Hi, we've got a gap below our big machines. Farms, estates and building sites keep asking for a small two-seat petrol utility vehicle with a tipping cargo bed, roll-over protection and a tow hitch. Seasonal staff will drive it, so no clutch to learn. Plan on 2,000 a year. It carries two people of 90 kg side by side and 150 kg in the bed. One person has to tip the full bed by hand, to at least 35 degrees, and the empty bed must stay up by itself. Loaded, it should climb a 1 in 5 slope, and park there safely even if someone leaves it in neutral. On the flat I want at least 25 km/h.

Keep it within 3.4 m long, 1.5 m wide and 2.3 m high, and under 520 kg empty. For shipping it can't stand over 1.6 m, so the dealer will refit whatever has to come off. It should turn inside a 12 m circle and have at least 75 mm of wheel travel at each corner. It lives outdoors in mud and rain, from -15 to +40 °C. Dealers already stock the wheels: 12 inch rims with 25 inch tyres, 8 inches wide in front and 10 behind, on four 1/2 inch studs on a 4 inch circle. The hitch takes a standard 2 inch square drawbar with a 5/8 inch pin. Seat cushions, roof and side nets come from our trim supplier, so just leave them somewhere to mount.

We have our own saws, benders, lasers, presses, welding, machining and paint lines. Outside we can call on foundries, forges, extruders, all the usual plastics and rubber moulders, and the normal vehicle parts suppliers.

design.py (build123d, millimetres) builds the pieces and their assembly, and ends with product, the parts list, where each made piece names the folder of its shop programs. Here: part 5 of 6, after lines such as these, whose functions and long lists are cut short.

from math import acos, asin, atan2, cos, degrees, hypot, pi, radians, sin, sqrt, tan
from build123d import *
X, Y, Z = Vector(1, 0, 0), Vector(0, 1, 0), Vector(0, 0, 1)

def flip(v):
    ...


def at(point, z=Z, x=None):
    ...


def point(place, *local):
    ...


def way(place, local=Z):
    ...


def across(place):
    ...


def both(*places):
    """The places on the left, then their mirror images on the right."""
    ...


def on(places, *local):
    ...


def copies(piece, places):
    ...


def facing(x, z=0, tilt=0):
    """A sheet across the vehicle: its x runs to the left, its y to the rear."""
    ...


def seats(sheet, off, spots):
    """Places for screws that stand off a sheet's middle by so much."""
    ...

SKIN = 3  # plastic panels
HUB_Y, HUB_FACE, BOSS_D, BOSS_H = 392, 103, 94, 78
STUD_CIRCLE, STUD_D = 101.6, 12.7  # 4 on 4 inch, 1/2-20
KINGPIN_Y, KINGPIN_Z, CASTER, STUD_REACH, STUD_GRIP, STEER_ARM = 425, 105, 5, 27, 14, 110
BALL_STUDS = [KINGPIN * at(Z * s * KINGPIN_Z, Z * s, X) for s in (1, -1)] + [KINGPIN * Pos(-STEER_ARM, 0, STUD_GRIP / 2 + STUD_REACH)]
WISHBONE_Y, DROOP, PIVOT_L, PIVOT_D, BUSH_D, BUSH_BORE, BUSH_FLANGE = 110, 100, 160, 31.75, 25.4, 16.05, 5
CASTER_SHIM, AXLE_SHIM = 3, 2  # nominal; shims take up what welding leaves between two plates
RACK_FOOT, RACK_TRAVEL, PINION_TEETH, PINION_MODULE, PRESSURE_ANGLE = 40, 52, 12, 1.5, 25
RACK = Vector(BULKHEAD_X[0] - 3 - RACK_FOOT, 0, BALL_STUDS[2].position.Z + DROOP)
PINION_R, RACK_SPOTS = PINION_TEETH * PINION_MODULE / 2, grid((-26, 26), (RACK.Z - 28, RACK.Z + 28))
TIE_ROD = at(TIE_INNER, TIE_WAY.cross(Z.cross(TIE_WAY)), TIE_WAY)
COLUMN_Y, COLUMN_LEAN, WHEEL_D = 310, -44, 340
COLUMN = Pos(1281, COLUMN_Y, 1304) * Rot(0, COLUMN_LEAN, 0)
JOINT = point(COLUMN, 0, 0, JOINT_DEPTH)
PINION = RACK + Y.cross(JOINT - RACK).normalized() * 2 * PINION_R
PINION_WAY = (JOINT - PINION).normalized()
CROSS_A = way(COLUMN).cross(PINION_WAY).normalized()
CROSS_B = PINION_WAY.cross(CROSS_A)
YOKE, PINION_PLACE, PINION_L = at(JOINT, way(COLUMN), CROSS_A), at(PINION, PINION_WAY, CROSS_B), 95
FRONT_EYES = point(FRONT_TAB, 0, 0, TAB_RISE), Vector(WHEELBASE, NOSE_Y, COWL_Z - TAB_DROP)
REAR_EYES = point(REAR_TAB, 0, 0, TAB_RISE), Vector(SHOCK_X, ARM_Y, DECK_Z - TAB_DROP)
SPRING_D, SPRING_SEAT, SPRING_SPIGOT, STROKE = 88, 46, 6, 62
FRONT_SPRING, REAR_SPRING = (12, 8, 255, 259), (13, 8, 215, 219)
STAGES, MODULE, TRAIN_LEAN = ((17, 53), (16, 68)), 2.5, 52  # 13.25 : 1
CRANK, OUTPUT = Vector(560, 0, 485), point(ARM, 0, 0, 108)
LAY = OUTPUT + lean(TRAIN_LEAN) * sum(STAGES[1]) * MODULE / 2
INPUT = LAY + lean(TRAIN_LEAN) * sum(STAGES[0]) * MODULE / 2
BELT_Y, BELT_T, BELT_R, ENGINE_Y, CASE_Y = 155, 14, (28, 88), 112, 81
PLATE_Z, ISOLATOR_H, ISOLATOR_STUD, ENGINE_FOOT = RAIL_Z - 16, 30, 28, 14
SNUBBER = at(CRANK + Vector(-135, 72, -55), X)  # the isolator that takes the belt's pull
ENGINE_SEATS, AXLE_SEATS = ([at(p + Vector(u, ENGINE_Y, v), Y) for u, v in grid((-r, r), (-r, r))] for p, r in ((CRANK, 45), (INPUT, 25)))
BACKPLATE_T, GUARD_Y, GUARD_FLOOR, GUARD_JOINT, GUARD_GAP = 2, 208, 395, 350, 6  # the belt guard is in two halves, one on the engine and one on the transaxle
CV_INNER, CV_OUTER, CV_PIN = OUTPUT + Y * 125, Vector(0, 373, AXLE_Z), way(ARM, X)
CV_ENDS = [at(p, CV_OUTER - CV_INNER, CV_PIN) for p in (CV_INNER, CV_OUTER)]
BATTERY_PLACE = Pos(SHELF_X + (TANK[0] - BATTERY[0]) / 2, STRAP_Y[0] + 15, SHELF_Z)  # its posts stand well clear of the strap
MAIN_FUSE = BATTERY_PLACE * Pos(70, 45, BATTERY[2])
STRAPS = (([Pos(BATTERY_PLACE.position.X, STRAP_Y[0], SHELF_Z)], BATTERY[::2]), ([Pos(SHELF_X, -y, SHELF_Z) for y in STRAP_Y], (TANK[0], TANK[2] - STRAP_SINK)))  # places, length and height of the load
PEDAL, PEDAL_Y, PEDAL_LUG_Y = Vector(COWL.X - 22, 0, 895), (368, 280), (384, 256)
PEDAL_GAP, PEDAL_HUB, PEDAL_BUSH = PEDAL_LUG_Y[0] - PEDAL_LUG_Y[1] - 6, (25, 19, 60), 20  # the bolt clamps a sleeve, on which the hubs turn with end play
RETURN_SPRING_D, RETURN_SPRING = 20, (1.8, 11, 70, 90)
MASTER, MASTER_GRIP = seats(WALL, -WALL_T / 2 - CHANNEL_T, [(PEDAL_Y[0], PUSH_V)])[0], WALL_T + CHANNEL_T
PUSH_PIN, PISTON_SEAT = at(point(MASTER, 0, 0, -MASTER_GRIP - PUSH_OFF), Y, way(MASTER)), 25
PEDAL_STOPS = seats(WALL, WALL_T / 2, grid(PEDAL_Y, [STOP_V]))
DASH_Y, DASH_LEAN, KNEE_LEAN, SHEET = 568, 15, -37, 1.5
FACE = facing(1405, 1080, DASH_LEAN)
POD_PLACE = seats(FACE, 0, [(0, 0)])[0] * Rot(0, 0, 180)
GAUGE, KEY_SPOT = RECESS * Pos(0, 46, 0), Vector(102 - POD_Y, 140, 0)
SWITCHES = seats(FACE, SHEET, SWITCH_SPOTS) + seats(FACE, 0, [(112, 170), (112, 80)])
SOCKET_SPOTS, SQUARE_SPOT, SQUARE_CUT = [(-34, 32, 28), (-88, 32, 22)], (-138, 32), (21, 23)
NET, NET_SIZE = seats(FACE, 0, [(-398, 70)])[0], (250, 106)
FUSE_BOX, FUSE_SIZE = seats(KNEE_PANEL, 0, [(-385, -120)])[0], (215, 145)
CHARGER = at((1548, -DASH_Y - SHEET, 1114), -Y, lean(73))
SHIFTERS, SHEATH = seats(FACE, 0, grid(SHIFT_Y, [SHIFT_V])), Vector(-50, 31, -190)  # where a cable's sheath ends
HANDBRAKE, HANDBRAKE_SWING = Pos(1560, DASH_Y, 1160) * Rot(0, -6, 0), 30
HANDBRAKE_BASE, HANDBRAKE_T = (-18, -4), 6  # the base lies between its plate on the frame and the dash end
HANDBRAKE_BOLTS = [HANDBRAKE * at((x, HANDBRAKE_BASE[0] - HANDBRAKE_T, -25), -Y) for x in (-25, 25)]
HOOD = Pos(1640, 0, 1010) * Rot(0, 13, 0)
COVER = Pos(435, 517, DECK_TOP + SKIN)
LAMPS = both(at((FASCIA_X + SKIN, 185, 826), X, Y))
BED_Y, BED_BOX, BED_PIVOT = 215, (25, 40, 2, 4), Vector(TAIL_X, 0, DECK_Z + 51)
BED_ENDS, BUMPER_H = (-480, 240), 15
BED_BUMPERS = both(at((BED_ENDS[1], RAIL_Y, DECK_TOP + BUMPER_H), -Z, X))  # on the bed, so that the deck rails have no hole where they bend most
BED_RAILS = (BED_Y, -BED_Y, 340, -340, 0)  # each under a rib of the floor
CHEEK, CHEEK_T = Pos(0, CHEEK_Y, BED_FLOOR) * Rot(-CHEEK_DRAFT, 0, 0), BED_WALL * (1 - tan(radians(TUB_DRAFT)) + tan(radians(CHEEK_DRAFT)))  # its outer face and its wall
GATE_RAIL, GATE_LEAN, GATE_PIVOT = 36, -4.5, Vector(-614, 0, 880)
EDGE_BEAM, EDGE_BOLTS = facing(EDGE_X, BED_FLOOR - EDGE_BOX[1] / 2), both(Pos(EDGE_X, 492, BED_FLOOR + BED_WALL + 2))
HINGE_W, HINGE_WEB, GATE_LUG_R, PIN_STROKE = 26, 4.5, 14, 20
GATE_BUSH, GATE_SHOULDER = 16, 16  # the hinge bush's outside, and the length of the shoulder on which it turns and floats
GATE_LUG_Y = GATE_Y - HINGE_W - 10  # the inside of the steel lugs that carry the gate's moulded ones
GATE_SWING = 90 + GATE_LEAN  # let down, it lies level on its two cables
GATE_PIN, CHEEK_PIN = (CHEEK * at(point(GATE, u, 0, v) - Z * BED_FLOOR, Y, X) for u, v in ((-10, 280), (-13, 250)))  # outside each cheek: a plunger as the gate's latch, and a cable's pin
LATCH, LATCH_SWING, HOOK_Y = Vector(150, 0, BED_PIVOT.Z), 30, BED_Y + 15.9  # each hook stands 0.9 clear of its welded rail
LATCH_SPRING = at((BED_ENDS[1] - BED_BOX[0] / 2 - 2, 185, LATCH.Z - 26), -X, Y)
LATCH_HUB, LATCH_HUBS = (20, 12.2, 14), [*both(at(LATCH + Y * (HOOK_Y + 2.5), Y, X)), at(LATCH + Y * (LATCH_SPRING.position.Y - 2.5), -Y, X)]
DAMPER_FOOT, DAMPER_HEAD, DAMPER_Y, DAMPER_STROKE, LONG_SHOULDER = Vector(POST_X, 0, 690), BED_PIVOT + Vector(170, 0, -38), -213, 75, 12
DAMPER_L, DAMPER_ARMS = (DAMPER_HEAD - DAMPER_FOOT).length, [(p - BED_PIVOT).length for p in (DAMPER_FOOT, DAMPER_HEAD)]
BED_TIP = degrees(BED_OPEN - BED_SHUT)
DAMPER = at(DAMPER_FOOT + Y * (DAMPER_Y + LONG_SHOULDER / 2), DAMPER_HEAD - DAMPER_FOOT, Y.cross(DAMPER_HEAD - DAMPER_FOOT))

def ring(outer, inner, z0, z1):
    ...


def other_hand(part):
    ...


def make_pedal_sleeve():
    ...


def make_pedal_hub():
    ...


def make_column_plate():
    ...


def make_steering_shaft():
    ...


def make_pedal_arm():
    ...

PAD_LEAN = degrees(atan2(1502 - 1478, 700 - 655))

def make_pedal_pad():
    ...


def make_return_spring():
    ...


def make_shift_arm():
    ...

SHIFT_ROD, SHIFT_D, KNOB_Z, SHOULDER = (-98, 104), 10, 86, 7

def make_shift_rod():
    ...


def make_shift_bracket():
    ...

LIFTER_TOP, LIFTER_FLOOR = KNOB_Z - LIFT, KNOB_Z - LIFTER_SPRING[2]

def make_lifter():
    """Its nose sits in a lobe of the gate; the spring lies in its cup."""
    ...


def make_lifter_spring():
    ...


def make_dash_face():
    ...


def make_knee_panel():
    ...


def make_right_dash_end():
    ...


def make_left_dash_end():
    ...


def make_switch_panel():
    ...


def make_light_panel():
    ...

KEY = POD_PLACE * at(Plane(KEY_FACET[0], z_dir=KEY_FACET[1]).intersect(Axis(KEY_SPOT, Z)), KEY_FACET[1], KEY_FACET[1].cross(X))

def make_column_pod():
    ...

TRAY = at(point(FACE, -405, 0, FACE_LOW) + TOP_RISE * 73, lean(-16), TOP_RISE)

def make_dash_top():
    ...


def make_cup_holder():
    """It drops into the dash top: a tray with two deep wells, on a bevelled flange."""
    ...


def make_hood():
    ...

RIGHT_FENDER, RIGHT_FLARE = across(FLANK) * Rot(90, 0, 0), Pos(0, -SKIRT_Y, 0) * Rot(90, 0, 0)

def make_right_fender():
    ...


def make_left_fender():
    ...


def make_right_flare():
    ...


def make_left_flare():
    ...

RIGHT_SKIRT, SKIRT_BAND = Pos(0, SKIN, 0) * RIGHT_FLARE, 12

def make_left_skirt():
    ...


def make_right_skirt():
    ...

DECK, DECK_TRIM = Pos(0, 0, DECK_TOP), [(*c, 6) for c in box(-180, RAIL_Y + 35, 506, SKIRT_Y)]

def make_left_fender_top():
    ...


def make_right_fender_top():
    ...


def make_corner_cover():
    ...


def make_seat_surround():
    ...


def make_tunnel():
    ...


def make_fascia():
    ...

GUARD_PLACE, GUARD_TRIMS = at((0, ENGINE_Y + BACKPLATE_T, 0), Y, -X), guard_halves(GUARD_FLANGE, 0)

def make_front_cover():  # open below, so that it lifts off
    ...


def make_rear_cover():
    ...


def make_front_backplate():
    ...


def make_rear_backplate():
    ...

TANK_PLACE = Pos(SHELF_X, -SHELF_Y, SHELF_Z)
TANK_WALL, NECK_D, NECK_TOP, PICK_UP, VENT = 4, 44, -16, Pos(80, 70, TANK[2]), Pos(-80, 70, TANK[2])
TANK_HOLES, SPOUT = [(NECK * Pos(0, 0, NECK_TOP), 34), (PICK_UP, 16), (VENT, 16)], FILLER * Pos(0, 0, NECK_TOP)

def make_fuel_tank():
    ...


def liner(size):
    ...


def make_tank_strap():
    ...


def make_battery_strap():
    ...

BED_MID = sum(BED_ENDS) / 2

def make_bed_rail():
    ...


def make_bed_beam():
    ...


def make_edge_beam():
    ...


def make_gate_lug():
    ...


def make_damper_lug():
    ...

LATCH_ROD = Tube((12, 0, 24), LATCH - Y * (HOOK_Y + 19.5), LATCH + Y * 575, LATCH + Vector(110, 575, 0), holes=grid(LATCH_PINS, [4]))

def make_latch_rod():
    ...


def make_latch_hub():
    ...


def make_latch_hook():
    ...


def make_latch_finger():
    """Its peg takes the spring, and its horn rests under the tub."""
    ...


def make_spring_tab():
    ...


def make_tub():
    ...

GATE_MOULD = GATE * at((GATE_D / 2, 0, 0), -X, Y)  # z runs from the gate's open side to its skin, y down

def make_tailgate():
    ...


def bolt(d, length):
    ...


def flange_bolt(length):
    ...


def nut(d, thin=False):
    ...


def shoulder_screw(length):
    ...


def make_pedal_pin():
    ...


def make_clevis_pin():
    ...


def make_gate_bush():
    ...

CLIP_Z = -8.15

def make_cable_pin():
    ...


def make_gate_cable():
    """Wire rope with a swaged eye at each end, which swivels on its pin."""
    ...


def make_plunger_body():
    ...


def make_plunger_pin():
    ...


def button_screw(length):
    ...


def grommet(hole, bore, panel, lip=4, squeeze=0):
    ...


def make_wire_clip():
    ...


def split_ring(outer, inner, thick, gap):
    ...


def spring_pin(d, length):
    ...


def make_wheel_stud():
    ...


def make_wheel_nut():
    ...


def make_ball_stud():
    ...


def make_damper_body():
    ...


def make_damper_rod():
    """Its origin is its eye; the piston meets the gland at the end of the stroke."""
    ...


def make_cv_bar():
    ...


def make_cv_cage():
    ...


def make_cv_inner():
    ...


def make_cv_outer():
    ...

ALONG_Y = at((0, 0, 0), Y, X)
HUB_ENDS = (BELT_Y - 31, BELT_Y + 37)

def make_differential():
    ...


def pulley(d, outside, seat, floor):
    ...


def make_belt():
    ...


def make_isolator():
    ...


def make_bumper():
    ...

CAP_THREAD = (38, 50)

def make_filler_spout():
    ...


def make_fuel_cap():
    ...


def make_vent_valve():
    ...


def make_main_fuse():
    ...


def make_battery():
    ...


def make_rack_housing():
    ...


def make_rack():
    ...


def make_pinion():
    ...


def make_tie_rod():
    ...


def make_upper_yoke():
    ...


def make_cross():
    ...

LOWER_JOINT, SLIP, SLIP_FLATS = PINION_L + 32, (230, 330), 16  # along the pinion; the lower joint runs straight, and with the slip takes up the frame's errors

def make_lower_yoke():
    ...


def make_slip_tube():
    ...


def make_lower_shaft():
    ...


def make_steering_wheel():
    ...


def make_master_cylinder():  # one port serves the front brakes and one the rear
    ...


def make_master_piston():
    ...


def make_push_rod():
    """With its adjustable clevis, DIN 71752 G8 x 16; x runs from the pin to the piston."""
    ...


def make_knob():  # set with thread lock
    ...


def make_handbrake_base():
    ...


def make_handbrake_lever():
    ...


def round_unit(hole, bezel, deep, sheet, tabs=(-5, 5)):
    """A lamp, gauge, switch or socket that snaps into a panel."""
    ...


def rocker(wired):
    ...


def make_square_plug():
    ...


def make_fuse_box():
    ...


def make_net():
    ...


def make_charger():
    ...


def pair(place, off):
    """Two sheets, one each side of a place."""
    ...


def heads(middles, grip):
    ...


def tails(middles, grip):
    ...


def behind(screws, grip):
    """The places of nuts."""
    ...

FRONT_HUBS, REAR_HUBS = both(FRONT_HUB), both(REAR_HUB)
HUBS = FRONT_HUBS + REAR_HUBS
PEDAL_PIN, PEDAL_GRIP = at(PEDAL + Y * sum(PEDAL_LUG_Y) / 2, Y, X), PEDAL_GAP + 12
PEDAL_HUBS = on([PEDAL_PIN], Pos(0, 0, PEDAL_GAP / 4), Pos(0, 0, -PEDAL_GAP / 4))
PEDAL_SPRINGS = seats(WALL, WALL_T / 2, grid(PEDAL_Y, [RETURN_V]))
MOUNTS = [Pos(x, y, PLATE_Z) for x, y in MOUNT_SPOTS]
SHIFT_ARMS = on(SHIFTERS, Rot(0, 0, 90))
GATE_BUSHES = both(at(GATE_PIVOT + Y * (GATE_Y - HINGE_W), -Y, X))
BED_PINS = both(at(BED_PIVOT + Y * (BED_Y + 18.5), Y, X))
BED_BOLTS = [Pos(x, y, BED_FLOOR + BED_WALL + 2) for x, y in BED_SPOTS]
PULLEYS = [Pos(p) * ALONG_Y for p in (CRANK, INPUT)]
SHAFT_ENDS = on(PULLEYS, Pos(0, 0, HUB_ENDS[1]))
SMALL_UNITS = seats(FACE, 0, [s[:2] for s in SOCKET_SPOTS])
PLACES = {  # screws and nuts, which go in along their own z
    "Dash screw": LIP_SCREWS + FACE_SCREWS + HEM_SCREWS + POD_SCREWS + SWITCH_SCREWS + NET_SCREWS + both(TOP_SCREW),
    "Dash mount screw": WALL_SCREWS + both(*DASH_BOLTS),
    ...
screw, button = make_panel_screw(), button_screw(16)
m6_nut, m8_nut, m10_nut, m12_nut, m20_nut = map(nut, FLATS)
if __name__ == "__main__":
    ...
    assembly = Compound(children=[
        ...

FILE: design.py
        at(OUTPUT, Y, CV_PIN) * make_differential(),  # Differential
        PULLEYS[0] * Pos(0, 0, BELT_Y) * pulley(25.4, 72, BELT_R[0], BELT_R[0] - 3),  # Drive pulley
        PULLEYS[1] * Pos(0, 0, BELT_Y) * pulley(20, 104, BELT_R[1], 45),  # Driven pulley
        Pos(0, BELT_Y, 0) * make_belt(),  # Belt
        *copies(ring(32, 10.5, 0, 4), SHAFT_ENDS),  # Shaft washer
        make_front_backplate(),  # Front backplate
        Pos(0, ENGINE_Y + BACKPLATE_T / 2, 0) * make_rear_backplate(),  # Rear backplate
        GUARD_PLACE * make_front_cover(),  # Front cover
        GUARD_PLACE * make_rear_cover(),  # Rear cover
        *copies(make_isolator(), MOUNTS + [SNUBBER]),  # Isolator
        *copies(make_cv_inner(), both(at(CV_INNER, Y, CV_PIN))),  # Inner joint
        *copies(make_cv_cage(), both(*CV_ENDS)),  # Joint cage
        *copies(make_cv_bar(), both(CV_ENDS[0])),  # Drive shaft
        *copies(make_cv_outer(), REAR_HUBS),  # Outer joint
        TANK_PLACE * make_fuel_tank(),  # Fuel tank
        TANK_PLACE * VENT * make_vent_valve(),  # Vent valve
        *copies(grommet(TANK_HOLES[1][1], 10, TANK_WALL, 1.2, 0.5), on([TANK_PLACE], PICK_UP, VENT)),  # Hose grommet
        SPOUT * make_filler_spout(),  # Filler spout
        SPOUT * make_fuel_cap(),  # Fuel cap
        *copies(make_tank_strap(), STRAPS[1][0]),  # Tank strap
        *copies(liner(STRAPS[1][1]), STRAPS[1][0]),  # Tank liner
        BATTERY_PLACE * make_battery(),  # Battery
        *copies(make_battery_strap(), STRAPS[0][0]),  # Battery strap
        *copies(liner(STRAPS[0][1]), STRAPS[0][0]),  # Battery liner
        MAIN_FUSE * make_main_fuse(),  # Main fuse

        Pos(RACK) * make_rack_housing(),  # Rack housing
        Pos(RACK) * ALONG_Y * make_rack(),  # Rack
        PINION_PLACE * make_pinion(),  # Pinion
        *copies(make_tie_rod(), both(TIE_ROD)),  # Tie rod
        *copies(make_ball_stud(), both(BALL_STUDS[2])),  # Tie rod stud
        PINION_PLACE * make_lower_yoke(),  # Lower yoke
        PINION_PLACE * make_slip_tube(),  # Slip tube
        PINION_PLACE * make_lower_shaft(),  # Lower shaft
        *copies(make_cross(), [at(JOINT, CROSS_A.cross(CROSS_B), CROSS_A), PINION_PLACE * Pos(0, 0, LOWER_JOINT)]),  # Joint cross
        YOKE * make_upper_yoke(),  # Upper yoke
        YOKE * make_steering_shaft(),  # Steering shaft
        COLUMN * make_steering_wheel(),  # Steering wheel
        *copies(make_column_plate(), pair(Pos(0, COLUMN_Y, 0), PIVOT_D / 2 + 2.5)),  # Column plate
        *copies(make_pedal_arm(), [Pos(0, y, 0) for y in PEDAL_Y]),  # Pedal arm
        *copies(make_pedal_hub(), PEDAL_HUBS),  # Pedal hub
        *copies(ring(PEDAL_BUSH + 0.08, BUSH_BORE, -PEDAL_BUSH, 0), heads(PEDAL_HUBS, PEDAL_HUB[2]) + tails(PEDAL_HUBS, PEDAL_HUB[2])),  # Pedal bush
        PEDAL_PIN * make_pedal_sleeve(),  # Pedal sleeve
        *copies(make_pedal_pad(), [facing(1490, 677.5, PAD_LEAN) * Pos(y + s * 28, 2.5, 0) for y, s in zip(PEDAL_Y, (1, -1))]),  # Pedal pad
        *copies(make_return_spring(), PEDAL_SPRINGS + [LATCH_SPRING]),  # Return spring
        *copies(make_bumper(), BED_BUMPERS + PEDAL_STOPS),  # Bumper
        MASTER * make_master_cylinder(),  # Master cylinder
        MASTER * make_master_piston(),  # Master piston
        PUSH_PIN * make_push_rod(),  # Push rod
        PUSH_PIN * Pos(0, 0, 8) * make_pedal_pin(),  # Pedal pin
        PUSH_PIN * Pos(0, 0, -9.15) * split_ring(11, 7.6, 0.8, 1.5),  # Pedal clip
        *copies(make_shift_bracket(), SHIFT_ARMS),  # Shift bracket
        *copies(make_shift_arm(), on(SHIFT_ARMS, Pos(0, 8, 0))),  # Shift arm
        *copies(make_shift_rod(), SHIFTERS),  # Shift rod
        *copies(make_lifter(), SHIFTERS),  # Lifter
        *copies(make_lifter_spring(), on(SHIFTERS, Pos(0, 0, LIFTER_FLOOR))),  # Lifter spring
        *copies(make_knob(), SHIFTERS),  # Shift knob
        HANDBRAKE * make_handbrake_base(),  # Handbrake base
        HANDBRAKE * make_handbrake_lever(),  # Handbrake lever

        FACE * make_dash_face(),  # Dash face
        make_knee_panel(),  # Knee panel
        make_left_dash_end(),  # Left dash end
        make_right_dash_end(),  # Right dash end
        make_dash_top(),  # Dash top
        TRAY * make_cup_holder(),  # Cup holder
        POD_PLACE * make_column_pod(),  # Column pod
        FACE * Pos(0, SHEET / 2, 0) * make_switch_panel(),  # Switch panel
        FACE * Pos(0, SHEET / 2, 0) * make_light_panel(),  # Light panel
        *copies(rocker(False), SWITCHES[:7] + SWITCHES[8:]),  # Switch blank
        SWITCHES[7] * rocker(True),  # Light switch
        GAUGE * round_unit(67, 76, 35, SKIN),  # Gauge
        KEY * round_unit(20, 34, 35, SKIN, (-5, 0, 5)),  # Key switch
        SMALL_UNITS[0] * round_unit(28, 35, 35, SHEET),  # Outlet
        SMALL_UNITS[1] * round_unit(22, 28, 8, SHEET),  # Dash plug
        seats(FACE, 0, [SQUARE_SPOT])[0] * make_square_plug(),  # Square plug
        NET * make_net(),  # Net
        FUSE_BOX * make_fuse_box(),  # Fuse box
        CHARGER * make_charger(),  # Charging block
        *copies(round_unit(80, 92, 55, SKIN), LAMPS),  # Headlamp

        HOOD * make_hood(),  # Hood
        make_fascia(),  # Fascia
        across(RIGHT_FENDER) * make_left_fender(),  # Left fender
        RIGHT_FENDER * make_right_fender(),  # Right fender
        across(RIGHT_FLARE) * make_left_flare(),  # Left flare
        RIGHT_FLARE * make_right_flare(),  # Right flare
        across(RIGHT_SKIRT) * make_left_skirt(),  # Left skirt
        RIGHT_SKIRT * make_right_skirt(),  # Right skirt
        *copies(make_corner_cover(), both(COVER)),  # Corner cover
        DECK * make_left_fender_top(),  # Left fender top

        DECK * make_right_fender_top(),  # Right fender top
        make_seat_surround(),  # Seat surround
        make_tunnel(),  # Tunnel

        *copies(make_bed_rail(), [Pos(BED_MID, y, BED_PIVOT.Z) for y in BED_RAILS]),  # Bed rail

        *copies(make_bed_beam(), [facing(x, BED_PIVOT.Z) for x in BED_ENDS]),  # Bed beam
        EDGE_BEAM * make_edge_beam(),  # Edge beam
        *copies(make_gate_lug(), both(Pos(0, GATE_LUG_Y + 2.5, 0))),  # Gate lug
        Pos(DAMPER_HEAD + Y * (DAMPER_Y - 5)) * make_damper_lug(),  # Damper lug
        DAMPER * make_damper_body(),  # Bed damper
        DAMPER * Pos(0, 0, DAMPER_L) * make_damper_rod(),  # Damper rod
        *copies(make_latch_hub(), LATCH_HUBS),  # Latch hub
        LATCH_ROD.place * make_latch_rod(),  # Latch rod
        *copies(make_latch_hook(), both(Pos(LATCH + Y * HOOK_Y))),  # Latch hook
        Pos(LATCH + Y * LATCH_SPRING.position.Y) * make_latch_finger(),  # Latch finger
        Pos(LATCH_SPRING.position) * facing(1) * make_spring_tab(),  # Spring tab
        make_tub(),  # Tub
        *copies(ring(30, 8.4, -2, 0), BED_BOLTS + EDGE_BOLTS),  # Bed washer
        GATE_MOULD * make_tailgate(),  # Tailgate
        *copies(make_gate_bush(), GATE_BUSHES),  # Gate bush
        make_gate_cable(),  # Left gate cable
        other_hand(make_gate_cable()),  # Right gate cable
        *copies(make_cable_pin(), PLACES["Cable pin"]),  # Cable pin
        *copies(split_ring(18.5, 9, 1.1, 7.6), on(PLACES["Cable pin"], Pos(0, 0, CLIP_Z))),  # Cable clip
        *copies(make_plunger_body(), both(GATE_PIN)),  # Plunger body
        *copies(make_plunger_pin(), both(GATE_PIN)),  # Plunger pin
        *copies(nut(12, True), behind(both(GATE_PIN), CHEEK_T)),  # Plunger nut
        *copies(make_clevis_pin(), BED_PINS),  # Clevis pin
        *copies(make_wire_clip(), on(BED_PINS, Pos(0, 0, -40))),  # Wire clip

        *copies(screw, PLACES["Dash screw"]),  # Dash screw
        *copies(screw, PLACES["Dash mount screw"]),  # Dash mount screw
        *copies(screw, PLACES["Charger screw"]),  # Charger screw
        *copies(screw, PLACES["Body screw"]),  # Body screw
        *copies(screw, PLACES["Tunnel screw"]),  # Tunnel screw
        *copies(button_screw(45), PLACES["Frame bolt"]),  # Frame bolt
        *copies(m6_nut, PLACES["Frame nut"]),  # Frame nut
        *copies(button, PLACES["Case screw, locking patch"]),  # Case screw, locking patch
        *copies(button, PLACES["Skirt bolt"]),  # Skirt bolt
        *copies(m6_nut, PLACES["Skirt nut"]),  # Skirt nut
        *copies(button, PLACES["Tray bolt"]),  # Tray bolt
        *copies(m6_nut, PLACES["Tray nut"]),  # Tray nut
        *copies(button, PLACES["Fascia bolt"]),  # Fascia bolt
        *copies(m6_nut, PLACES["Fascia nut"]),  # Fascia nut
        *copies(button, PLACES["Strap bolt"]),  # Strap bolt
        *copies(m6_nut, PLACES["Strap nut"]),  # Strap nut
        *copies(screw, PLACES["Guard screw"]),  # Guard screw
        *copies(bolt(10, 30), PLACES["Seat bolt"]),  # Seat bolt
        *copies(m10_nut, PLACES["Seat nut"]),  # Seat nut
        *copies(bolt(10, 25), PLACES["Buckle bolt"]),  # Buckle bolt
        *copies(m10_nut, PLACES["Buckle nut"]),  # Buckle nut
        *copies(screw, PLACES["Pedal screw"]),  # Pedal screw
        *copies(screw, PLACES["Bed screw"]),  # Bed screw
        *copies(bolt(10, 60), PLACES["Cage bolt"]),  # Cage bolt
        *copies(m10_nut, PLACES["Cage nut"]),  # Cage nut
        *copies(bolt(10, 20), PLACES["Belt bolt"]),  # Belt bolt
        *copies(m10_nut, PLACES["Belt nut"]),  # Belt nut
        *copies(bolt(10, 200), PLACES["Pivot bolt"]),  # Pivot bolt
        *copies(m10_nut, PLACES["Pivot nut"]),  # Pivot nut
        *copies(m12_nut, PLACES["Ball joint nut"]),  # Ball joint nut
        *copies(m12_nut, PLACES["Tie rod nut"]),  # Tie rod nut
        *copies(bolt(12, 60), PLACES["Shock bolt"]),  # Shock bolt
        *copies(m12_nut, PLACES["Shock nut"]),  # Shock nut
        *copies(bolt(12, 60), PLACES["Link bolt"]),  # Link bolt
        *copies(m12_nut, PLACES["Link nut"]),  # Link nut
        *copies(bolt(20, 80), PLACES["Arm bolt"]),  # Arm bolt
        *copies(m20_nut, PLACES["Arm nut"]),  # Arm nut
        *copies(bolt(10, 150), PLACES["Pedal bolt"]),  # Pedal bolt
        *copies(m10_nut, PLACES["Pedal nut"]),  # Pedal nut
        *copies(bolt(20, 130), PLACES["Axle bolt"]),  # Axle bolt
        *copies(m20_nut, PLACES["Axle nut"]),  # Axle nut
        *copies(bolt(10, 25), PLACES["Caliper bolt, thread lock"]),  # Caliper bolt, thread lock
        *copies(bolt(10, 20), PLACES["Carrier bolt, thread lock"]),  # Carrier bolt, thread lock
        *copies(make_wheel_stud(), PLACES["Wheel stud"]),  # Wheel stud
        *copies(make_wheel_nut(), PLACES["Wheel nut"]),  # Wheel nut
        *copies(bolt(10, 25), PLACES["Transaxle bolt, thread lock"]),  # Transaxle bolt, thread lock
        *copies(bolt(10, 16), PLACES["Column bolt, thread lock"]),  # Column bolt, thread lock
        *copies(bolt(10, 25), PLACES["Shaft bolt, thread lock"]),  # Shaft bolt, thread lock
        *copies(bolt(8, 20), PLACES["Rack bolt, thread lock"]),  # Rack bolt, thread lock
        *copies(bolt(8, 20), PLACES["Master bolt, thread lock"]),  # Master bolt, thread lock
        *copies(bolt(8, 16), PLACES["Handbrake bolt, thread lock"]),  # Handbrake bolt, thread lock
        *copies(m10_nut, PLACES["Mount nut"]),  # Mount nut
        *copies(shoulder_screw(GATE_SHOULDER), PLACES["Gate screw"]),  # Gate screw
        *copies(m8_nut, PLACES["Gate nut"]),  # Gate nut
        *copies(shoulder_screw(LONG_SHOULDER), PLACES["Damper screw, thread lock"]),  # Damper screw, thread lock
        *copies(shoulder_screw(SHOULDER), PLACES["Shoulder screw"]),  # Shoulder screw
        *copies(m8_nut, PLACES["Shoulder nut"]),  # Shoulder nut
        *copies(flange_bolt(70), PLACES["Bed bolt"]),  # Bed bolt
        *copies(m8_nut, PLACES["Bed nut"]),  # Bed nut
        *copies(flange_bolt(50), PLACES["Edge bolt"]),  # Edge bolt
        *copies(m8_nut, PLACES["Edge nut"]),  # Edge nut
        *copies(spring_pin(6, 30), PLACES["Cross pin"]),  # Cross pin
        *copies(spring_pin(4, 20), PLACES["Hook pin"]),  # Hook pin
    ])


    # ------------------------------------------------------------ the product
    def each(*names):
        """The copies of "Name", "Name*4" or "Name-2"."""
        found = []
        for name in names:
            piece, _, count = name.partition("*")
            found += [name] if name[-1].isdigit() and not count else [f"{piece}-{k + 1}" for k in range(int(count or 1))]
        return found

    def span(name, first, last):
        return [f"{name}-{k}" for k in range(first, last + 1)]

    def share(k, parts, *names):
        """The k-th equal share of each name's copies: the left side or corner comes first."""
        return [c for copies in map(each, names) for c in copies[k * len(copies) // parts:(k + 1) * len(copies) // parts]]

    def join(kind, many, *hosts):
        """Joins copies to their hosts, shared out in order."""
        many = each(many) if isinstance(many, str) else many
        hosts = [each(h) if isinstance(h, str) else h for h in hosts]
        n = [max(len(many), len(h)) for h in hosts]
        return [[many[i * len(many) // m], h[i * len(h) // m], kind] for h, m in zip(hosts, n) for i in range(m)]

    def put(names, toward=None, travel=150, **more):
        names = each(names) if isinstance(names, str) else each(*names)
        return {"put": names, **({"from": Vector(toward).normalized(), "travel": travel} if toward else {}), **more}

    def sides(name, toward, travel=150):
        """The left copies from a direction, and the right ones from its mirror image."""
        return [put(share(0, 2, name), toward, travel), put(share(1, 2, name), flip(toward), travel)]

    def fit(name, first=1, last=None, travel=40):
        return [put(f"{name}-{k}", way(PLACES[name][k - 1]), travel) for k in range(first, (last or len(PLACES[name])) + 1)]

    def group(name, steps, *route, **more):
        return [{"group": name, "steps": steps}, {**put([], *route, **more), "put": ["@" + name]}]

    def made(material, finish, *names, **more):
        return {n: {"folder": n.lower().replace(" ", "_"), "material": material, "finish": finish, **more} for n in names}

    def bought(what, material, finish, grams, *names, **more):
        return {n: {"bought": what, "material": material, "finish": finish, "grams": grams, **more} for n in names}

    def thread(male, d, pitch, place, z0, z1):
        return {"male": male, "d": d, "pitch": pitch, "from": point(place, 0, 0, z0), "to": point(place, 0, 0, z1)}

    def tapped(d, pitch, places, depth, origin=Pos()):
        return [thread(False, d, pitch, origin.inverse() * p, 0, -depth) for p in places]

    def body_thread(eyes, coil):
        return thread(True, 46, 2, Pos(), -36, SPRING_SEAT + coil[2] - (eyes[1] - eyes[0]).length - 25)

    def joint(name, kind, parent, child, where, axis, limits=None, **more):
        return {"name": name, "type": kind, "on": parent, "moves": child, "at": where, "axis": axis, **({"range": limits} if limits else {}), **more}

    STEEL, MILD, FRAME, PANEL, ZINC, BLACK = "structural steel S355", "mild steel S235", "dark grey paint", "#3b3d40 plastic", "zinc steel", "black plastic"
    SHOCK, REAR_SHOCKS, CV = "coil-over damper, 62 mm stroke, bushed eyes", "coil-over damper, 62 mm stroke, ball eyes", "CV drive shaft with boots"
    PLUNGER, JOINTED = "index plunger M12 with rest position, 8 mm pin, 20 mm travel", "steering shaft with two universal joints and a slip joint"
    FILLER_UNIT, DAMPING = "spin-weld filler neck with sealed, gasketed screw cap", "gas spring with eyes 10/22, stroke 75, length 500, 200 N, for any position, oil-damped all the way out, with an end stop for 3 kN"
    TANDEM, STUD_THREAD = "tandem brake master cylinder 19 mm with return springs, push rod and clevis", [thread(True, 12, 1.75, Pos(), 1 - STUD_REACH - STUD_GRIP, -STUD_REACH - STUD_GRIP - 15.5)]
    ENGINE, AXLE, GEAR = "petrol engine 430 cc 10 kW, 12 V starter", "transaxle 13.25:1 with reverse, differential lock and neutral switch", "steering rack with pinion and tie rods"
    pieces = {
        **made(STEEL, FRAME, "Sill", "Cross tube", "Cowl tube", "Nose hoop", "Front rail", "Floor tube", "Nose strut", "Left rail", "Right rail", "Tail tube", "Tail post",
               "Left deck rail", "Right deck rail", "Deck tube", "Deck post", "Fender rail", "Outrigger", "Seat rail", "Seat post", "Guard", "Bearer", "Hanger", "Leg bar", "Hip bar", "Fender stay",
               "Floor", "Pedal channel", "Throttle tab", "Hip gusset", "Engine plate", "Engine stop", "Axle plate", "Hitch plate", "Receiver", "Receiver collar",
               "Bulkhead", "Nose plate", "Shock tab", "Arm lug", "Bed lug", "Pedal lug", "Column lug", "Handbrake plate", "Latch pin", "Dash tab", "Shelf", "Cowl gusset", "Deck gusset", "Seat pad", "Seat bar", "Damper boss", "Battery stop",
               "Pillar", "Back rail", "Cage plug", "Hoop", "Cage bar", "Grab handle", "Cage gusset", "Roof tab", "Corner tab", "Net tab", "Belt plate", "Belt tab", "Back tab",
               "Pivot tube", "Wishbone tube", "Wishbone plate", "Shock rib", "Arm tab", "Upper tube", "Lower tube", "Arm web", "Left bracket", "Right bracket", "Link ear", "Link gusset", "Arm bung",
               "Column plate", "Pedal arm", "Pedal hub", "Pedal pad", "Shift bracket", "Left dash end", "Right dash end",
               "Bed rail", "Bed beam", "Edge beam", "Gate lug", "Damper lug", "Latch hub", "Latch hook", "Latch finger", "Spring tab"),
        **made(MILD, FRAME, "Firewall", "Fender bracket", "Fender plate", "Leg plate", "Dash face", "Knee panel", "Switch panel", "Light panel"),
        **made(STEEL, ZINC, "Sleeve", "Pedal sleeve", "Radius arm", "Shift arm", "Shift rod", "Latch rod"),
        **made(MILD, ZINC, "Heat shield", "Front backplate", "Rear backplate", "Axle shim", "Tank strap", "Battery strap"),
        **made("steel C45", ZINC, "Steering shaft"), **made(STEEL, "steel", "Bearing spacer"),
        **made("ductile iron", "black paint", "Knuckle", "Carrier"), **made("ductile iron", "cast iron", "Rotor hub"),
        **made("spring steel", "#c0281e paint", "Front spring", "Rear spring"), **made("stainless steel 304", "stainless steel", "Return spring", "Lifter spring"),
        **made("HDPE", "#3f6b45 plastic", "Hood"), **made("ASA", PANEL, "Dash top", "Column pod", "Fascia", "Left skirt", "Right skirt", "Corner cover", "Left fender top", "Right fender top", "Cup holder", "Seat surround"),
        **made("HDPE", PANEL, "Left fender", "Right fender", "Left flare", "Right flare", "Tunnel", "Tub", "Tailgate"),
        **made("PP", BLACK, "Front cover", "Rear cover"), **made("HDPE", BLACK, "Fuel tank"), **made("acetal (POM)", BLACK, "Lifter"),
        **bought("seat belt retractor with webbing", "steel", BLACK, 600, "Belt retractor"), **bought("seat belt buckle on a steel stalk", "steel", BLACK, 300, "Belt buckle"),
        **bought("flanged bushing 1 x 0.625 inch", "acetal", BLACK, 12, "Bushing"), **bought("plain bush 16 x 20 x 20", "acetal", BLACK, 3, "Pedal bush"),
        **bought("press-in ball joint, stud 14 with M12", "steel", ZINC, 130, "Ball joint socket"),
        **bought("press-in ball joint, stud 14 with M12", "steel", ZINC, 100, "Ball joint stud", threads=STUD_THREAD),
        **bought(SHOCK, "steel", ZINC, 800, "Front shock rod"), **bought(SHOCK, "steel", ZINC, 1600, "Front shock body", threads=[body_thread(FRONT_EYES, FRONT_SPRING)]),
        **bought(REAR_SHOCKS, "steel", ZINC, 800, "Rear shock rod"), **bought(REAR_SHOCKS, "steel", ZINC, 1400, "Rear shock body", threads=[body_thread(REAR_EYES, REAR_SPRING)]),
        **bought("coil-over preload ring M46 x 2, spigot 63", "aluminium", "aluminium", 180, "Front preload ring", threads=[thread(False, 46, 2, Pos(), -SPRING_SPIGOT, 12)]),
        **bought("coil-over preload ring M46 x 2, spigot 61", "aluminium", "aluminium", 180, "Rear preload ring", threads=[thread(False, 46, 2, Pos(), -SPRING_SPIGOT, 12)]),
        **bought(DAMPING, "steel", "black paint", 520, "Bed damper"), **bought(DAMPING, "steel", "chrome", 160, "Damper rod"),
        **bought(REAR_SHOCKS, "bearing steel", "chrome", 25, "Rear shock ball"),
        **bought("rod end M20 with wide ball", "steel", ZINC, 280, "Arm rod end", threads=[thread(True, 20, 2.5, Pos(), 30, 84)]),
        **bought("rod end M20 with wide ball", "bearing steel", "chrome", 100, "Arm ball"),
        **bought("rod end M12", "steel", ZINC, 60, "Link rod end", threads=[thread(True, 12, 1.75, Pos(), 22, 60)]),
        **bought("rod end M12", "bearing steel", "chrome", 22, "Link ball"), **bought("spacer 16 x 12.2 x 6", "steel", ZINC, 4, "Link spacer"),
        **bought("sealed ball bearing 6207-2RS C3", "bearing steel", "steel", 145, "Bearing outer ring", "Bearing inner ring"),
        **bought("shaft circlip DIN 471 8 x 0.8, groove 7.6 x 0.9", "spring steel", "blackened steel", 0.3, "Pedal clip", flexible=True),
        **bought("grooved clevis pin 8 x 20", "steel", ZINC, 11, "Pedal pin"),
        **bought("shaft circlip DIN 471 25 x 1.2, groove 23.9 x 1.3", "spring steel", "blackened steel", 2, "Socket clip", flexible=True),
        **bought("hydraulic brake caliper with pads", "aluminium", "aluminium", 900, "Caliper"),
        **bought("hydraulic brake caliper with pads and self-adjusting cable-worked parking brake, 9 kN clamp at 0.9 kN pull", "aluminium", "aluminium", 1200, "Rear caliper"),
        **bought("hardened washer 21 x 44 x 6", "steel", ZINC, 55, "Axle washer"), **bought("washer 10.5 x 32 x 4", "steel", ZINC, 22, "Shaft washer"),
        **bought("shim washer 10.5 x 32 x 3", "steel", ZINC, 17, "Caster shim"), **bought("washer 8.4 x 30 x 2", "steel", ZINC, 10, "Bed washer"),
        **bought("press-in dust cap 48 mm", "steel", ZINC, 60, "Dust cap"),
        **bought("wheel 12 x 6, 4 on 4 inch, with tyre 25 x 8-12", "aluminium", "aluminium", 3800, "Front rim"),
        **bought("wheel 12 x 6, 4 on 4 inch, with tyre 25 x 8-12", "rubber", "black rubber", 7500, "Front tyre"),
        **bought("wheel 12 x 8, 4 on 4 inch, with tyre 25 x 10-12", "aluminium", "aluminium", 4200, "Rear rim"),
        **bought("wheel 12 x 8, 4 on 4 inch, with tyre 25 x 10-12", "rubber", "black rubber", 9000, "Rear tyre"),
        **bought("knurled wheel stud 1/2-20", "steel", ZINC, 50, "Wheel stud", threads=[thread(True, STUD_D, 1.27, Pos(), 12, 42)]),
        **bought("wheel nut 1/2-20", "steel", "chrome", 30, "Wheel nut", threads=[thread(False, STUD_D, 1.27, Pos(), 0, 22)]),
        **bought(ENGINE, "aluminium", "#8a8d90 paint", 32000, "Engine", threads=tapped(6, 1, ENGINE_SEATS, 16, Pos(CRANK)) + tapped(10, 1.5, [SNUBBER * at((0, 0, ISOLATOR_H), -Z)], 31, Pos(CRANK))),
        **bought(ENGINE, "steel", "steel", 700, "Crankshaft", threads=[thread(False, 10, 1.5, Pos(), HUB_ENDS[1] - 1, HUB_ENDS[1] - 27)]),
        **bought(AXLE, "aluminium", "aluminium", 14700, "Transaxle", threads=tapped(10, 1.5, on(PLACES["Transaxle bolt, thread lock"], Pos(0, 0, -6 - AXLE_SHIM)), 22)
                 + tapped(6, 1, AXLE_SEATS, 16)),
        **bought(AXLE, "steel", "steel", 900, "Input shaft", threads=[thread(False, 10, 1.5, Pos(), HUB_ENDS[1] - 1, HUB_ENDS[1] - 27)]),
        **bought("CVT drive pulley, 1 inch bore", "aluminium", "aluminium", 2500, "Drive pulley"), **bought("CVT driven pulley, 20 mm bore", "aluminium", "aluminium", 3000, "Driven pulley"),
        **bought("CVT belt 30 x 14", "rubber", "black rubber", 500, "Belt"),
        **bought("rubber buffer mount 50 x 30 M10, two studs 28 mm", "rubber", "black rubber", 164, "Isolator", threads=[thread(True, 10, 1.5, Pos(), *z) for z in ((0, -ISOLATOR_STUD), (ISOLATOR_H, ISOLATOR_H + ISOLATOR_STUD))]),
        **bought(AXLE, "steel", "steel", 2900, "Lay shaft"), **bought(AXLE, "steel", "steel", 6300, "Differential"),
        **bought(AXLE, "steel", ZINC, 55, "Selector arm"),
        **bought(CV, "steel", "blackened steel", 700, "Inner joint"), **bought(CV, "steel", "steel", 80, "Joint cage"), **bought(CV, "steel", "black rubber", 1100, "Drive shaft"),
        **bought(CV, "steel", "blackened steel", 1100, "Outer joint", threads=[thread(True, 20, 2.5, Pos(), HUB_FACE - 2, HUB_FACE + 29)]),
        **bought(FILLER_UNIT, "HDPE", BLACK, 30, "Filler spout", threads=[thread(True, 42, 3, Pos(), *CAP_THREAD)]), **bought(FILLER_UNIT, "acetal", BLACK, 45, "Fuel cap", threads=[thread(False, 42, 3, Pos(), *CAP_THREAD)]),
        **bought("push-in rollover vent valve, 10 mm stem", "acetal", BLACK, 8, "Vent valve"), **bought("fuel tank seal 16 x 10, 4 mm wall", "rubber NBR", "black rubber", 3, "Hose grommet"),
        **bought("self-adhesive rubber strip 36 x 3", "rubber NBR", "black rubber", 90, "Tank liner"), **bought("self-adhesive rubber strip 36 x 3, short", "rubber NBR", "black rubber", 65, "Battery liner"),
        **bought("AGM battery U1 12 V 35 Ah 315 A", "PP", BLACK, 10500, "Battery"), **bought("covered battery post clamp with fuse 12 V 30 A", "PA6", BLACK, 60, "Main fuse"),
        **bought(GEAR, "aluminium", "aluminium", 700, "Rack housing", threads=tapped(8, 1.25, on(PLACES["Rack bolt, thread lock"], Pos(0, 0, -6)), 16, Pos(RACK))),
        **bought(GEAR, "steel", "steel", 650, "Rack"), **bought(GEAR, "steel", "steel", 170, "Pinion"), **bought(GEAR, "steel", "black rubber", 550, "Tie rod"),
        **bought(GEAR, "steel", ZINC, 100, "Tie rod stud", threads=STUD_THREAD),
        **bought(JOINTED, "steel", ZINC, 1000, "Lower shaft"), **bought(JOINTED, "steel", ZINC, 500, "Slip tube"), **bought(JOINTED, "steel", ZINC, 65, "Joint cross"), **bought(JOINTED, "steel", ZINC, 110, "Upper yoke", "Lower yoke"),
        **bought("steering wheel 370 mm, foam on a steel frame with a steel hub", "steel", BLACK, 1900, "Steering wheel"), **bought("rubber bumper 38 x 15", "rubber", "black rubber", 20, "Bumper"),
        **bought(TANDEM, "aluminium", "aluminium", 600, "Master cylinder", threads=[thread(False, 8, 1.25, Pos(x, 0), 0, 16) for x in (-30, 30)]),
        **bought(TANDEM, "steel", ZINC, 75, "Master piston", "Push rod"),
        **bought("shift knob M10", "bakelite", BLACK, 70, "Shift knob", threads=[thread(False, 10, 1.5, Pos(), KNOB_Z, SHIFT_ROD[1] + 1)]),
        **bought("parking brake lever with ratchet and equaliser for two cables", "steel", ZINC, 300, "Handbrake base", threads=tapped(8, 1.25, on(HANDBRAKE_BOLTS, Pos(0, 0, -HANDBRAKE_T)), HANDBRAKE_BASE[1] - HANDBRAKE_BASE[0], HANDBRAKE)),
        **bought("parking brake lever with ratchet and equaliser for two cables", "steel", BLACK, 300, "Handbrake lever"),
        **bought("switch blank, cut-out 37 x 21", "PA6", BLACK, 8, "Switch blank"), **bought("rocker switch 12 V 20 A, cut-out 37 x 21", "PA6", BLACK, 20, "Light switch"),
        **bought("volt and hour gauge 12 V", "ABS", BLACK, 60, "Gauge"), **bought("key switch 12 V 30 A", "zinc", "chrome", 70, "Key switch"),
        **bought("socket 12 V 10 A", "PA6", BLACK, 30, "Outlet"), **bought("hole plug 22 mm", "PA6", BLACK, 3, "Dash plug"), **bought("square hole plug, cut-out 23 x 21", "PA6", BLACK, 3, "Square plug"),
        **bought("storage net 4 x 9 inch in its frame", "PP", BLACK, 80, "Net"), **bought("fuse box 12 V with cover: key 20 A, charger 15 A, lamps 10 A, socket 10 A", "PA6", PANEL, 250, "Fuse box"),
        **bought("charging stud block 12 V", "PA6", BLACK, 180, "Charging block"), **bought("LED headlamp 12 V 18 W", "PC", "clear", 250, "Headlamp"),
        **bought(PLUNGER, "steel", ZINC, 50, "Plunger body", threads=[thread(True, 12, 1.75, Pos(), 0, -11)]), **bought(PLUNGER, "steel", BLACK, 40, "Plunger pin"),

        **bought("flanged sintered bush 10 x 16 x 8, flange 22 x 3", "sintered bronze", "bronze", 10, "Gate bush"), **bought("grooved clevis pin 12 x 10", "steel", ZINC, 16, "Cable pin"),
        **bought("tailgate cable, wire rope 3 mm 7 x 19, 308 mm between swaged eyes", "stainless steel wire rope", "stainless steel", 30, "Left gate cable", "Right gate cable", flexible=True),
        **bought("rubber grommet for a 40 mm hole, 40 x 32, 2 mm panel", "rubber", "black rubber", 7, "Grommet", flexible=True),
        **bought("slotted spring pin ISO 8752 4 x 20, heavy duty, 11.24 kN", "spring steel", "blackened steel", 1.3, "Hook pin"),
        **bought("slotted spring pin ISO 8752 6 x 30, heavy duty, 26.04 kN", "spring steel", "blackened steel", 4, "Cross pin"),
        **bought("clevis pin 5/8 x 2 inch", "steel", ZINC, 90, "Clevis pin"),
        **bought("bridge pin 2.4 mm", "spring steel", ZINC, 4, "Wire clip", flexible=True),
        **bought("flanged button screw ISO 7380-2 M6x16", "steel", ZINC, 5, "Case screw, locking patch", "Skirt bolt", "Tray bolt", "Fascia bolt", "Strap bolt", threads=[thread(True, 6, 1, Pos(), 0, -16)]),
        **bought("flanged button screw ISO 7380-2 M6x45", "steel", ZINC, 11, "Frame bolt", threads=[thread(True, 6, 1, Pos(), -21, -45)]),

        **bought("hex flange bolt M8 x 70, class 8.8, DIN 6921", "steel", ZINC, 36, "Bed bolt", threads=[thread(True, 8, 1.25, Pos(), -48, -70)]),
        **bought("hex flange bolt M8 x 50, class 8.8, DIN 6921", "steel", ZINC, 28, "Edge bolt", threads=[thread(True, 8, 1.25, Pos(), -28, -50)]),
        **bought("hex bolt with plain shank ISO 4014 M10x150", "steel", ZINC, 100, "Pedal bolt", threads=[thread(True, 10, 1.5, Pos(), -118, -150)]),
        **bought("hex bolt with plain shank ISO 4014 M10x200", "steel", ZINC, 130, "Pivot bolt", threads=[thread(True, 10, 1.5, Pos(), -168, -200)]),
        **bought("shoulder screw 10 x 7, M8", "steel", "blackened steel", 20, "Shoulder screw", threads=[thread(True, 8, 1.25, Pos(), -SHOULDER, -SHOULDER - 16)]),
        **bought("shoulder screw 10 x 12, M8", "steel", "blackened steel", 23, "Damper screw, thread lock", threads=[thread(True, 8, 1.25, Pos(), -LONG_SHOULDER, -LONG_SHOULDER - 16)]),
        **bought("shoulder screw 10 x 16, M8", "steel", "blackened steel", 25, "Gate screw", threads=[thread(True, 8, 1.25, Pos(), -GATE_SHOULDER, -GATE_SHOULDER - 16)]),
        **{n: {"bought": what} for what, names in {
            "TAPPING 6.3x19": ("Dash screw", "Dash mount screw", "Charger screw", "Body screw", "Tunnel screw", "Pedal screw", "Bed screw", "Guard screw"),
            "ISO7040 M6": ("Frame nut", "Skirt nut", "Tray nut", "Fascia nut", "Strap nut"),
            "ISO4017 M8x16": ("Handbrake bolt, thread lock",), "ISO4017 M8x20": ("Rack bolt, thread lock", "Master bolt, thread lock"),
            "ISO4017 M10x16": ("Column bolt, thread lock",), "ISO4017 M10x20": ("Belt bolt", "Carrier bolt, thread lock"), "ISO4017 M10x25": ("Caliper bolt, thread lock", "Transaxle bolt, thread lock", "Shaft bolt, thread lock", "Buckle bolt"),
            "ISO4017 M10x30": ("Seat bolt",), "ISO4017 M10x60": ("Cage bolt",), "ISO4017 M12x60": ("Shock bolt", "Link bolt"),
            "ISO4017 M20x80": ("Arm bolt",), "ISO4017 M20x130": ("Axle bolt",), "ISO7040 M8": ("Shoulder nut", "Gate nut", "Bed nut", "Edge nut"),
            "ISO7040 M10": ("Cage nut", "Belt nut", "Pivot nut", "Pedal nut", "Mount nut", "Seat nut", "Buckle nut"),
            "ISO7040 M12": ("Shock nut", "Link nut", "Ball joint nut", "Tie rod nut"), "ISO7040 M20": ("Arm nut", "Axle nut"),
            "ISO4035 M12": ("Link jam nut", "Plunger nut"), "ISO4035 M20": ("Arm jam nut",), "DIN6799 9": ("Cable clip",)}.items() for n in names},
    }

    # All welds in steel are MIG; each welded group is coated before anything is fitted to it
    RAILS, DECK_RAILS, BRACKETS, GATE_CABLES = (each("Left " + name, "Right " + name) for name in ("rail", "deck rail", "bracket", "gate cable"))
    joins = [
        *join("weld", "Sill*2", "Cross tube", "Cowl tube", "Floor tube*2", DECK_RAILS, "Leg bar*2", "Hip bar*2", "Leg plate*2", "Hip gusset*2", "Cowl gusset*2", "Deck gusset*2"),
        *join("weld", "Front rail*2", "Cross tube", "Nose hoop", "Floor tube*2", "Nose strut*2", "Floor", "Bulkhead-1", "Bulkhead-2", "Nose plate"),
        *join("weld", "Nose hoop", "Cowl tube", "Nose strut*2", "Fender stay", "Firewall", "Throttle tab", span("Shock tab", 1, 4)),
        *join("weld", RAILS, "Cross tube", "Tail tube", "Deck post*2", "Engine plate", "Axle plate*2"),
        *join("weld", "Tail post*2", "Tail tube", DECK_RAILS, "Hitch plate-1", "Hitch plate-2"),
        *join("weld", DECK_RAILS, "Deck tube", "Deck post*2", "Fender rail*2", "Outrigger*2", "Seat rail", "Latch pin*2", "Deck gusset*2", "Seat pad*2"),
        *join("weld", span("Seat pad", 3, 4), "Seat rail"), *join("weld", "Damper boss", "Deck post-2"), *join("weld", "Battery stop*2", "Shelf-1"),
        *join("weld", "Outrigger*2", "Fender rail*2", span("Shock tab", 5, 8)), *join("weld", "Seat post*4", "Cross tube", "Seat rail"),
        *join("weld", "Guard", "Right rail", "Deck post-2"), *join("weld", "Bearer*2", "Deck post*2", ["Seat post-1", "Seat post-3"], "Shelf*2"),
        *join("weld", "Hanger*2", "Shelf*2", "Seat rail"), *join("weld", "Engine stop", "Engine plate"),
        *join("weld", "Leg bar*2", "Leg plate*2", "Dash tab*2"), *join("weld", "Hip bar*2", "Hip gusset*2"),
        *join("weld", "Floor", "Floor tube*2", "Sill*2", "Cross tube", "Firewall"), *join("weld", "Firewall", "Fender bracket*2", "Pedal channel", "Pedal lug*2"), *join("weld", "Fender plate*2", "Fender stay"),
        *join("weld", "Receiver", "Hitch plate-1", "Receiver collar"), *join("weld", "Arm lug*4", "Cross tube"), *join("weld", "Bed lug*4", "Deck tube"),
        *join("weld", "Cowl tube", "Pedal lug*2", "Column lug*2", "Handbrake plate", "Cowl gusset*2"), *join("weld", "Column plate*2", "Pivot tube-5"),
        *join("weld", "Pillar*2", "Back rail-1", "Back rail-2", "Belt tab*2", ["Cage plug-1", "Cage plug-4"]),
        *join("weld", "Belt plate*2", "Back rail-1"), *join("weld", "Back tab*2", "Back rail-2"),
        *join("weld", ["Net tab-1", "Net tab-4"], "Pillar*2"), *join("weld", ["Net tab-2", "Net tab-5"], "Hoop*2"), *join("weld", ["Net tab-3", "Net tab-6"], "Sill*2"),
        *join("weld", "Hoop*2", "Cage bar-1", "Cage bar-2", "Cage gusset*2", span("Cage plug", 2, 3) + span("Cage plug", 5, 6), span("Roof tab", 4, 5), "Corner tab*2"),
        *join("weld", "Cage bar-2", "Cage gusset*2", "Corner tab*2", "Roof tab-1"), *join("weld", "Cage bar-1", span("Roof tab", 2, 3)), *join("weld", "Grab handle", "Hoop-2"),
        *join("weld", "Wishbone tube*8", "Pivot tube*4", "Wishbone plate*4"), *join("weld", "Shock rib*4", ["Wishbone plate-1", "Wishbone plate-3"]),
        *join("weld", "Upper tube*2", "Lower tube*2", "Arm bung*2", "Arm tab*4"), *join("weld", BRACKETS, "Upper tube*2", "Lower tube*2", "Link ear*2", "Link gusset*4"),
        *join("weld", "Arm web*2", "Upper tube*2", "Lower tube*2", BRACKETS), *join("weld", "Link gusset*4", "Link ear*2"),
        *join("weld", "Pedal arm*2", "Pedal hub*2", "Pedal pad*2"), *join("weld", "Shift arm*2", "Shift rod*2"), *join("weld", "Shift bracket*2", "Dash face"),
        *join("weld", "Knee panel", "Left dash end", "Right dash end"), *join("weld", "Filler spout", "Fuel tank"),
        *join("weld", "Bed rail*5", "Bed beam-1", "Bed beam-2"), *join("weld", "Gate lug*2", "Bed beam-1", "Edge beam"), *join("weld", "Spring tab", "Bed beam-2"),
        *join("weld", "Damper lug", "Bed rail-2"), *join("weld", "Latch hub*3", each("Latch hook*2", "Latch finger")),
        *join("press", "Bushing*10", "Pivot tube*5"), *join("press", "Ball joint socket*4", "Wishbone plate*4"),
        *join("press", "Bearing outer ring*8", each("Knuckle*2", "Carrier*2")), *join("press", "Rotor hub*4", "Bearing inner ring*8", "Wheel stud*16", "Dust cap*4"),
        *join("press", "Cross pin*3", each("Upper yoke", "Steering wheel", "Lower yoke")), *join("press", "Hook pin*3", "Latch hub*3", "Latch rod"), *join("press", "Pedal bush*4", each("Pedal hub*2", "Pedal hub*2")),
        *join("glue", each("Tank liner*2", "Battery liner"), each("Tank strap*2", "Battery strap")), *join("clamp", "Main fuse", "Battery"), *join("snap", "Vent valve", "Hose grommet-2"),
        *join("snap", "Switch panel", span("Switch blank", 1, 7)), *join("snap", "Light panel", "Switch blank-8", "Light switch"),
        *join("snap", "Dash face", span("Switch blank", 9, 10), "Outlet", "Dash plug", "Square plug"), *join("snap", "Column pod", "Gauge", "Key switch"),
        *join("snap", "Fuse box", "Knee panel"), *join("snap", "Headlamp*2", "Fascia"), *join("snap", "Wire clip*2", "Clevis pin*2"),
        *join("snap", "Pedal clip", "Pedal pin"), *join("snap", "Socket clip*4", "Ball joint socket*4"),
        *join("press", "Gate bush*2", "Tailgate"), *join("press", "Cable pin*4", each("Tub", "Tailgate") * 2), *join("snap", "Cable clip*4", "Cable pin*4"), *join("linked", GATE_CABLES, "Cable pin*4"),
    ]

    bodies = {
        "frame": [], "rack": each("Rack"), "pinion": each("Pinion", "Lower yoke", "Joint cross-2", "Slip tube", "Lower shaft", "Cross pin-3"), "cross": each("Joint cross"),
        "column": each("Upper yoke", "Steering shaft", "Steering wheel", "Cross pin*2"),
        "crank": each("Crankshaft", "Drive pulley", "Shaft washer-1", "Shaft bolt, thread lock-1"),
        "input": each("Input shaft", "Driven pulley", "Shaft washer-2", "Shaft bolt, thread lock-2"),
        "lay shaft": each("Lay shaft"), "differential": each("Differential"),
        "fuel cap": each("Fuel cap"), "brake piston": each("Master piston"), "push rod": each("Push rod", "Pedal pin", "Pedal clip"), "handbrake": each("Handbrake lever"),
        "latch": each("Latch rod", "Latch hook*2", "Latch finger", "Latch hub*3", "Hook pin*3"), "tailgate": each("Tailgate", "Gate bush*2") + each("Cable pin*4", "Cable clip*4")[1::2],
        "bed damper": each("Bed damper"), "damper rod": each("Damper rod"),
        "bed": each("Bed rail*5", "Bed beam*2", "Edge beam", "Gate lug*2", "Damper lug", "Damper screw, thread lock-2", "Spring tab", "Tub", "Bed bolt*6", "Bed washer*8", "Bed nut*6", "Edge bolt*2", "Edge nut*2",
                    "Bumper*2", "Bed screw*3", "Gate screw*2", "Gate nut*2", "Plunger body*2", "Plunger nut*2", *GATE_CABLES) + each("Cable pin*4", "Cable clip*4")[::2],
    }
    RACK_RATIO = -radians(PINION_R) / PINION_WAY.cross(Y).length
    STEER_TURN = round(RACK_TRAVEL / -RACK_RATIO) - 4
    joints = [
        joint("steer", "hinge", "frame", "column", JOINT, way(COLUMN), [-STEER_TURN, STEER_TURN]),
        joint("cross", "hinge", "column", "cross", JOINT, CROSS_A), joint("pinion", "hinge", "frame", "pinion", PINION, PINION_WAY),
        joint("rack", "slide", "frame", "rack", RACK, Y, [-RACK_TRAVEL, RACK_TRAVEL]),
        joint("engine", "hinge", "frame", "crank", CRANK, Y), joint("input", "hinge", "frame", "input", INPUT, Y),
        joint("lay shaft", "hinge", "frame", "lay shaft", LAY, Y), joint("differential", "hinge", "frame", "differential", OUTPUT, Y),
        joint("brake piston", "slide", "frame", "brake piston", MASTER.position, way(MASTER), [0, 25]),
        joint("handbrake", "hinge", "frame", "handbrake", HANDBRAKE.position, -Y, [0, HANDBRAKE_SWING], holds_by=each("Handbrake base", "Handbrake lever")),
        joint("fuel cap", "screw", "frame", "fuel cap", SPOUT.position, way(SPOUT), [0, 1440], pitch=3, comes_out=True),
        joint("tip", "hinge", "frame", "bed", BED_PIVOT, -Y, [0, BED_TIP], after={"latch": LATCH_SWING}, holds_by=each("Bed damper", "Damper rod")),
        joint("latch", "hinge", "bed", "latch", LATCH, -Y, [0, LATCH_SWING]),
        joint("bed damper", "hinge", "frame", "bed damper", DAMPER.position, Y),
        joint("damper rod", "slide", "bed damper", "damper rod", DAMPER.position, way(DAMPER), [0, DAMPER_STROKE], after={"latch": LATCH_SWING}),
        joint("tailgate", "hinge", "bed", "tailgate", GATE_PIVOT, -Y, [0, GATE_SWING], after={"left gate pin": PIN_STROKE, "right gate pin": PIN_STROKE}, holds_by="hand"),
    ]
    loops = [{"between": ["cross", "pinion"], "at": JOINT + CROSS_B * 17, "axis": CROSS_B}, {"between": ["damper rod", "bed"], "at": point(DAMPER, 0, 0, DAMPER_L), "axis": Y},
             {"between": ["push rod", "brake piston"], "type": "ball", "at": point(MASTER, 0, 0, PISTON_SEAT)}]
    couples = [{"follows": "rack", "drive": "pinion", "ratio": RACK_RATIO, "between": each("Rack", "Pinion")},
               {"follows": "lay shaft", "drive": "input", "ratio": -STAGES[0][0] / STAGES[0][1], "between": each("Lay shaft", "Input shaft")},
               {"follows": "differential", "drive": "lay shaft", "ratio": -STAGES[1][0] / STAGES[1][1], "between": each("Differential", "Lay shaft")},
               {"follows": "input", "drive": "engine", "between": each("Driven pulley", "Drive pulley"), "belt": "Belt-1"}]
    stops = [{"joint": "tip", "at": 0, "between": ["Bumper-1", "Left deck rail-1"]}, {"joint": "tip", "at": BED_TIP, "between": each("Damper rod", "Bed damper")},
             {"joint": "latch", "at": 0, "between": each("Latch finger", "Tub")}, {"joint": "latch", "at": LATCH_SWING, "between": each("Latch hook", "Tub")},
             {"joint": "tailgate", "at": 0, "between": each("Tailgate", "Tub")}]
    springs, WHEELS = [], ("left front", "right front", "left rear", "right rear")

    def spring(copy, parent, child, place, length):
        springs.append({"copy": copy, "from": [parent, place.position], "to": [child, point(place, 0, 0, length)]})

    spring("Return spring-3", "bed", "latch", LATCH_SPRING, RETURN_SPRING[2])
    for k, wheel in enumerate(WHEELS):
        bodies[wheel + " wheel"] = share(k, 4, "Rotor hub*4", "Bearing inner ring*8", "Bearing spacer*4", "Wheel stud*16", "Wheel nut*16", "Axle nut*4", "Dust cap*4")
        bodies[wheel + " hub"] = [*share(k, 4, "Bearing outer ring*8", "Caliper bolt, thread lock*8"), each("Caliper*2", "Rear caliper*2")[k]]
        joints.append(joint(wheel + " wheel", "hinge", wheel + " hub", wheel + " wheel", HUBS[k].position, way(HUBS[k]) * (-1) ** k))
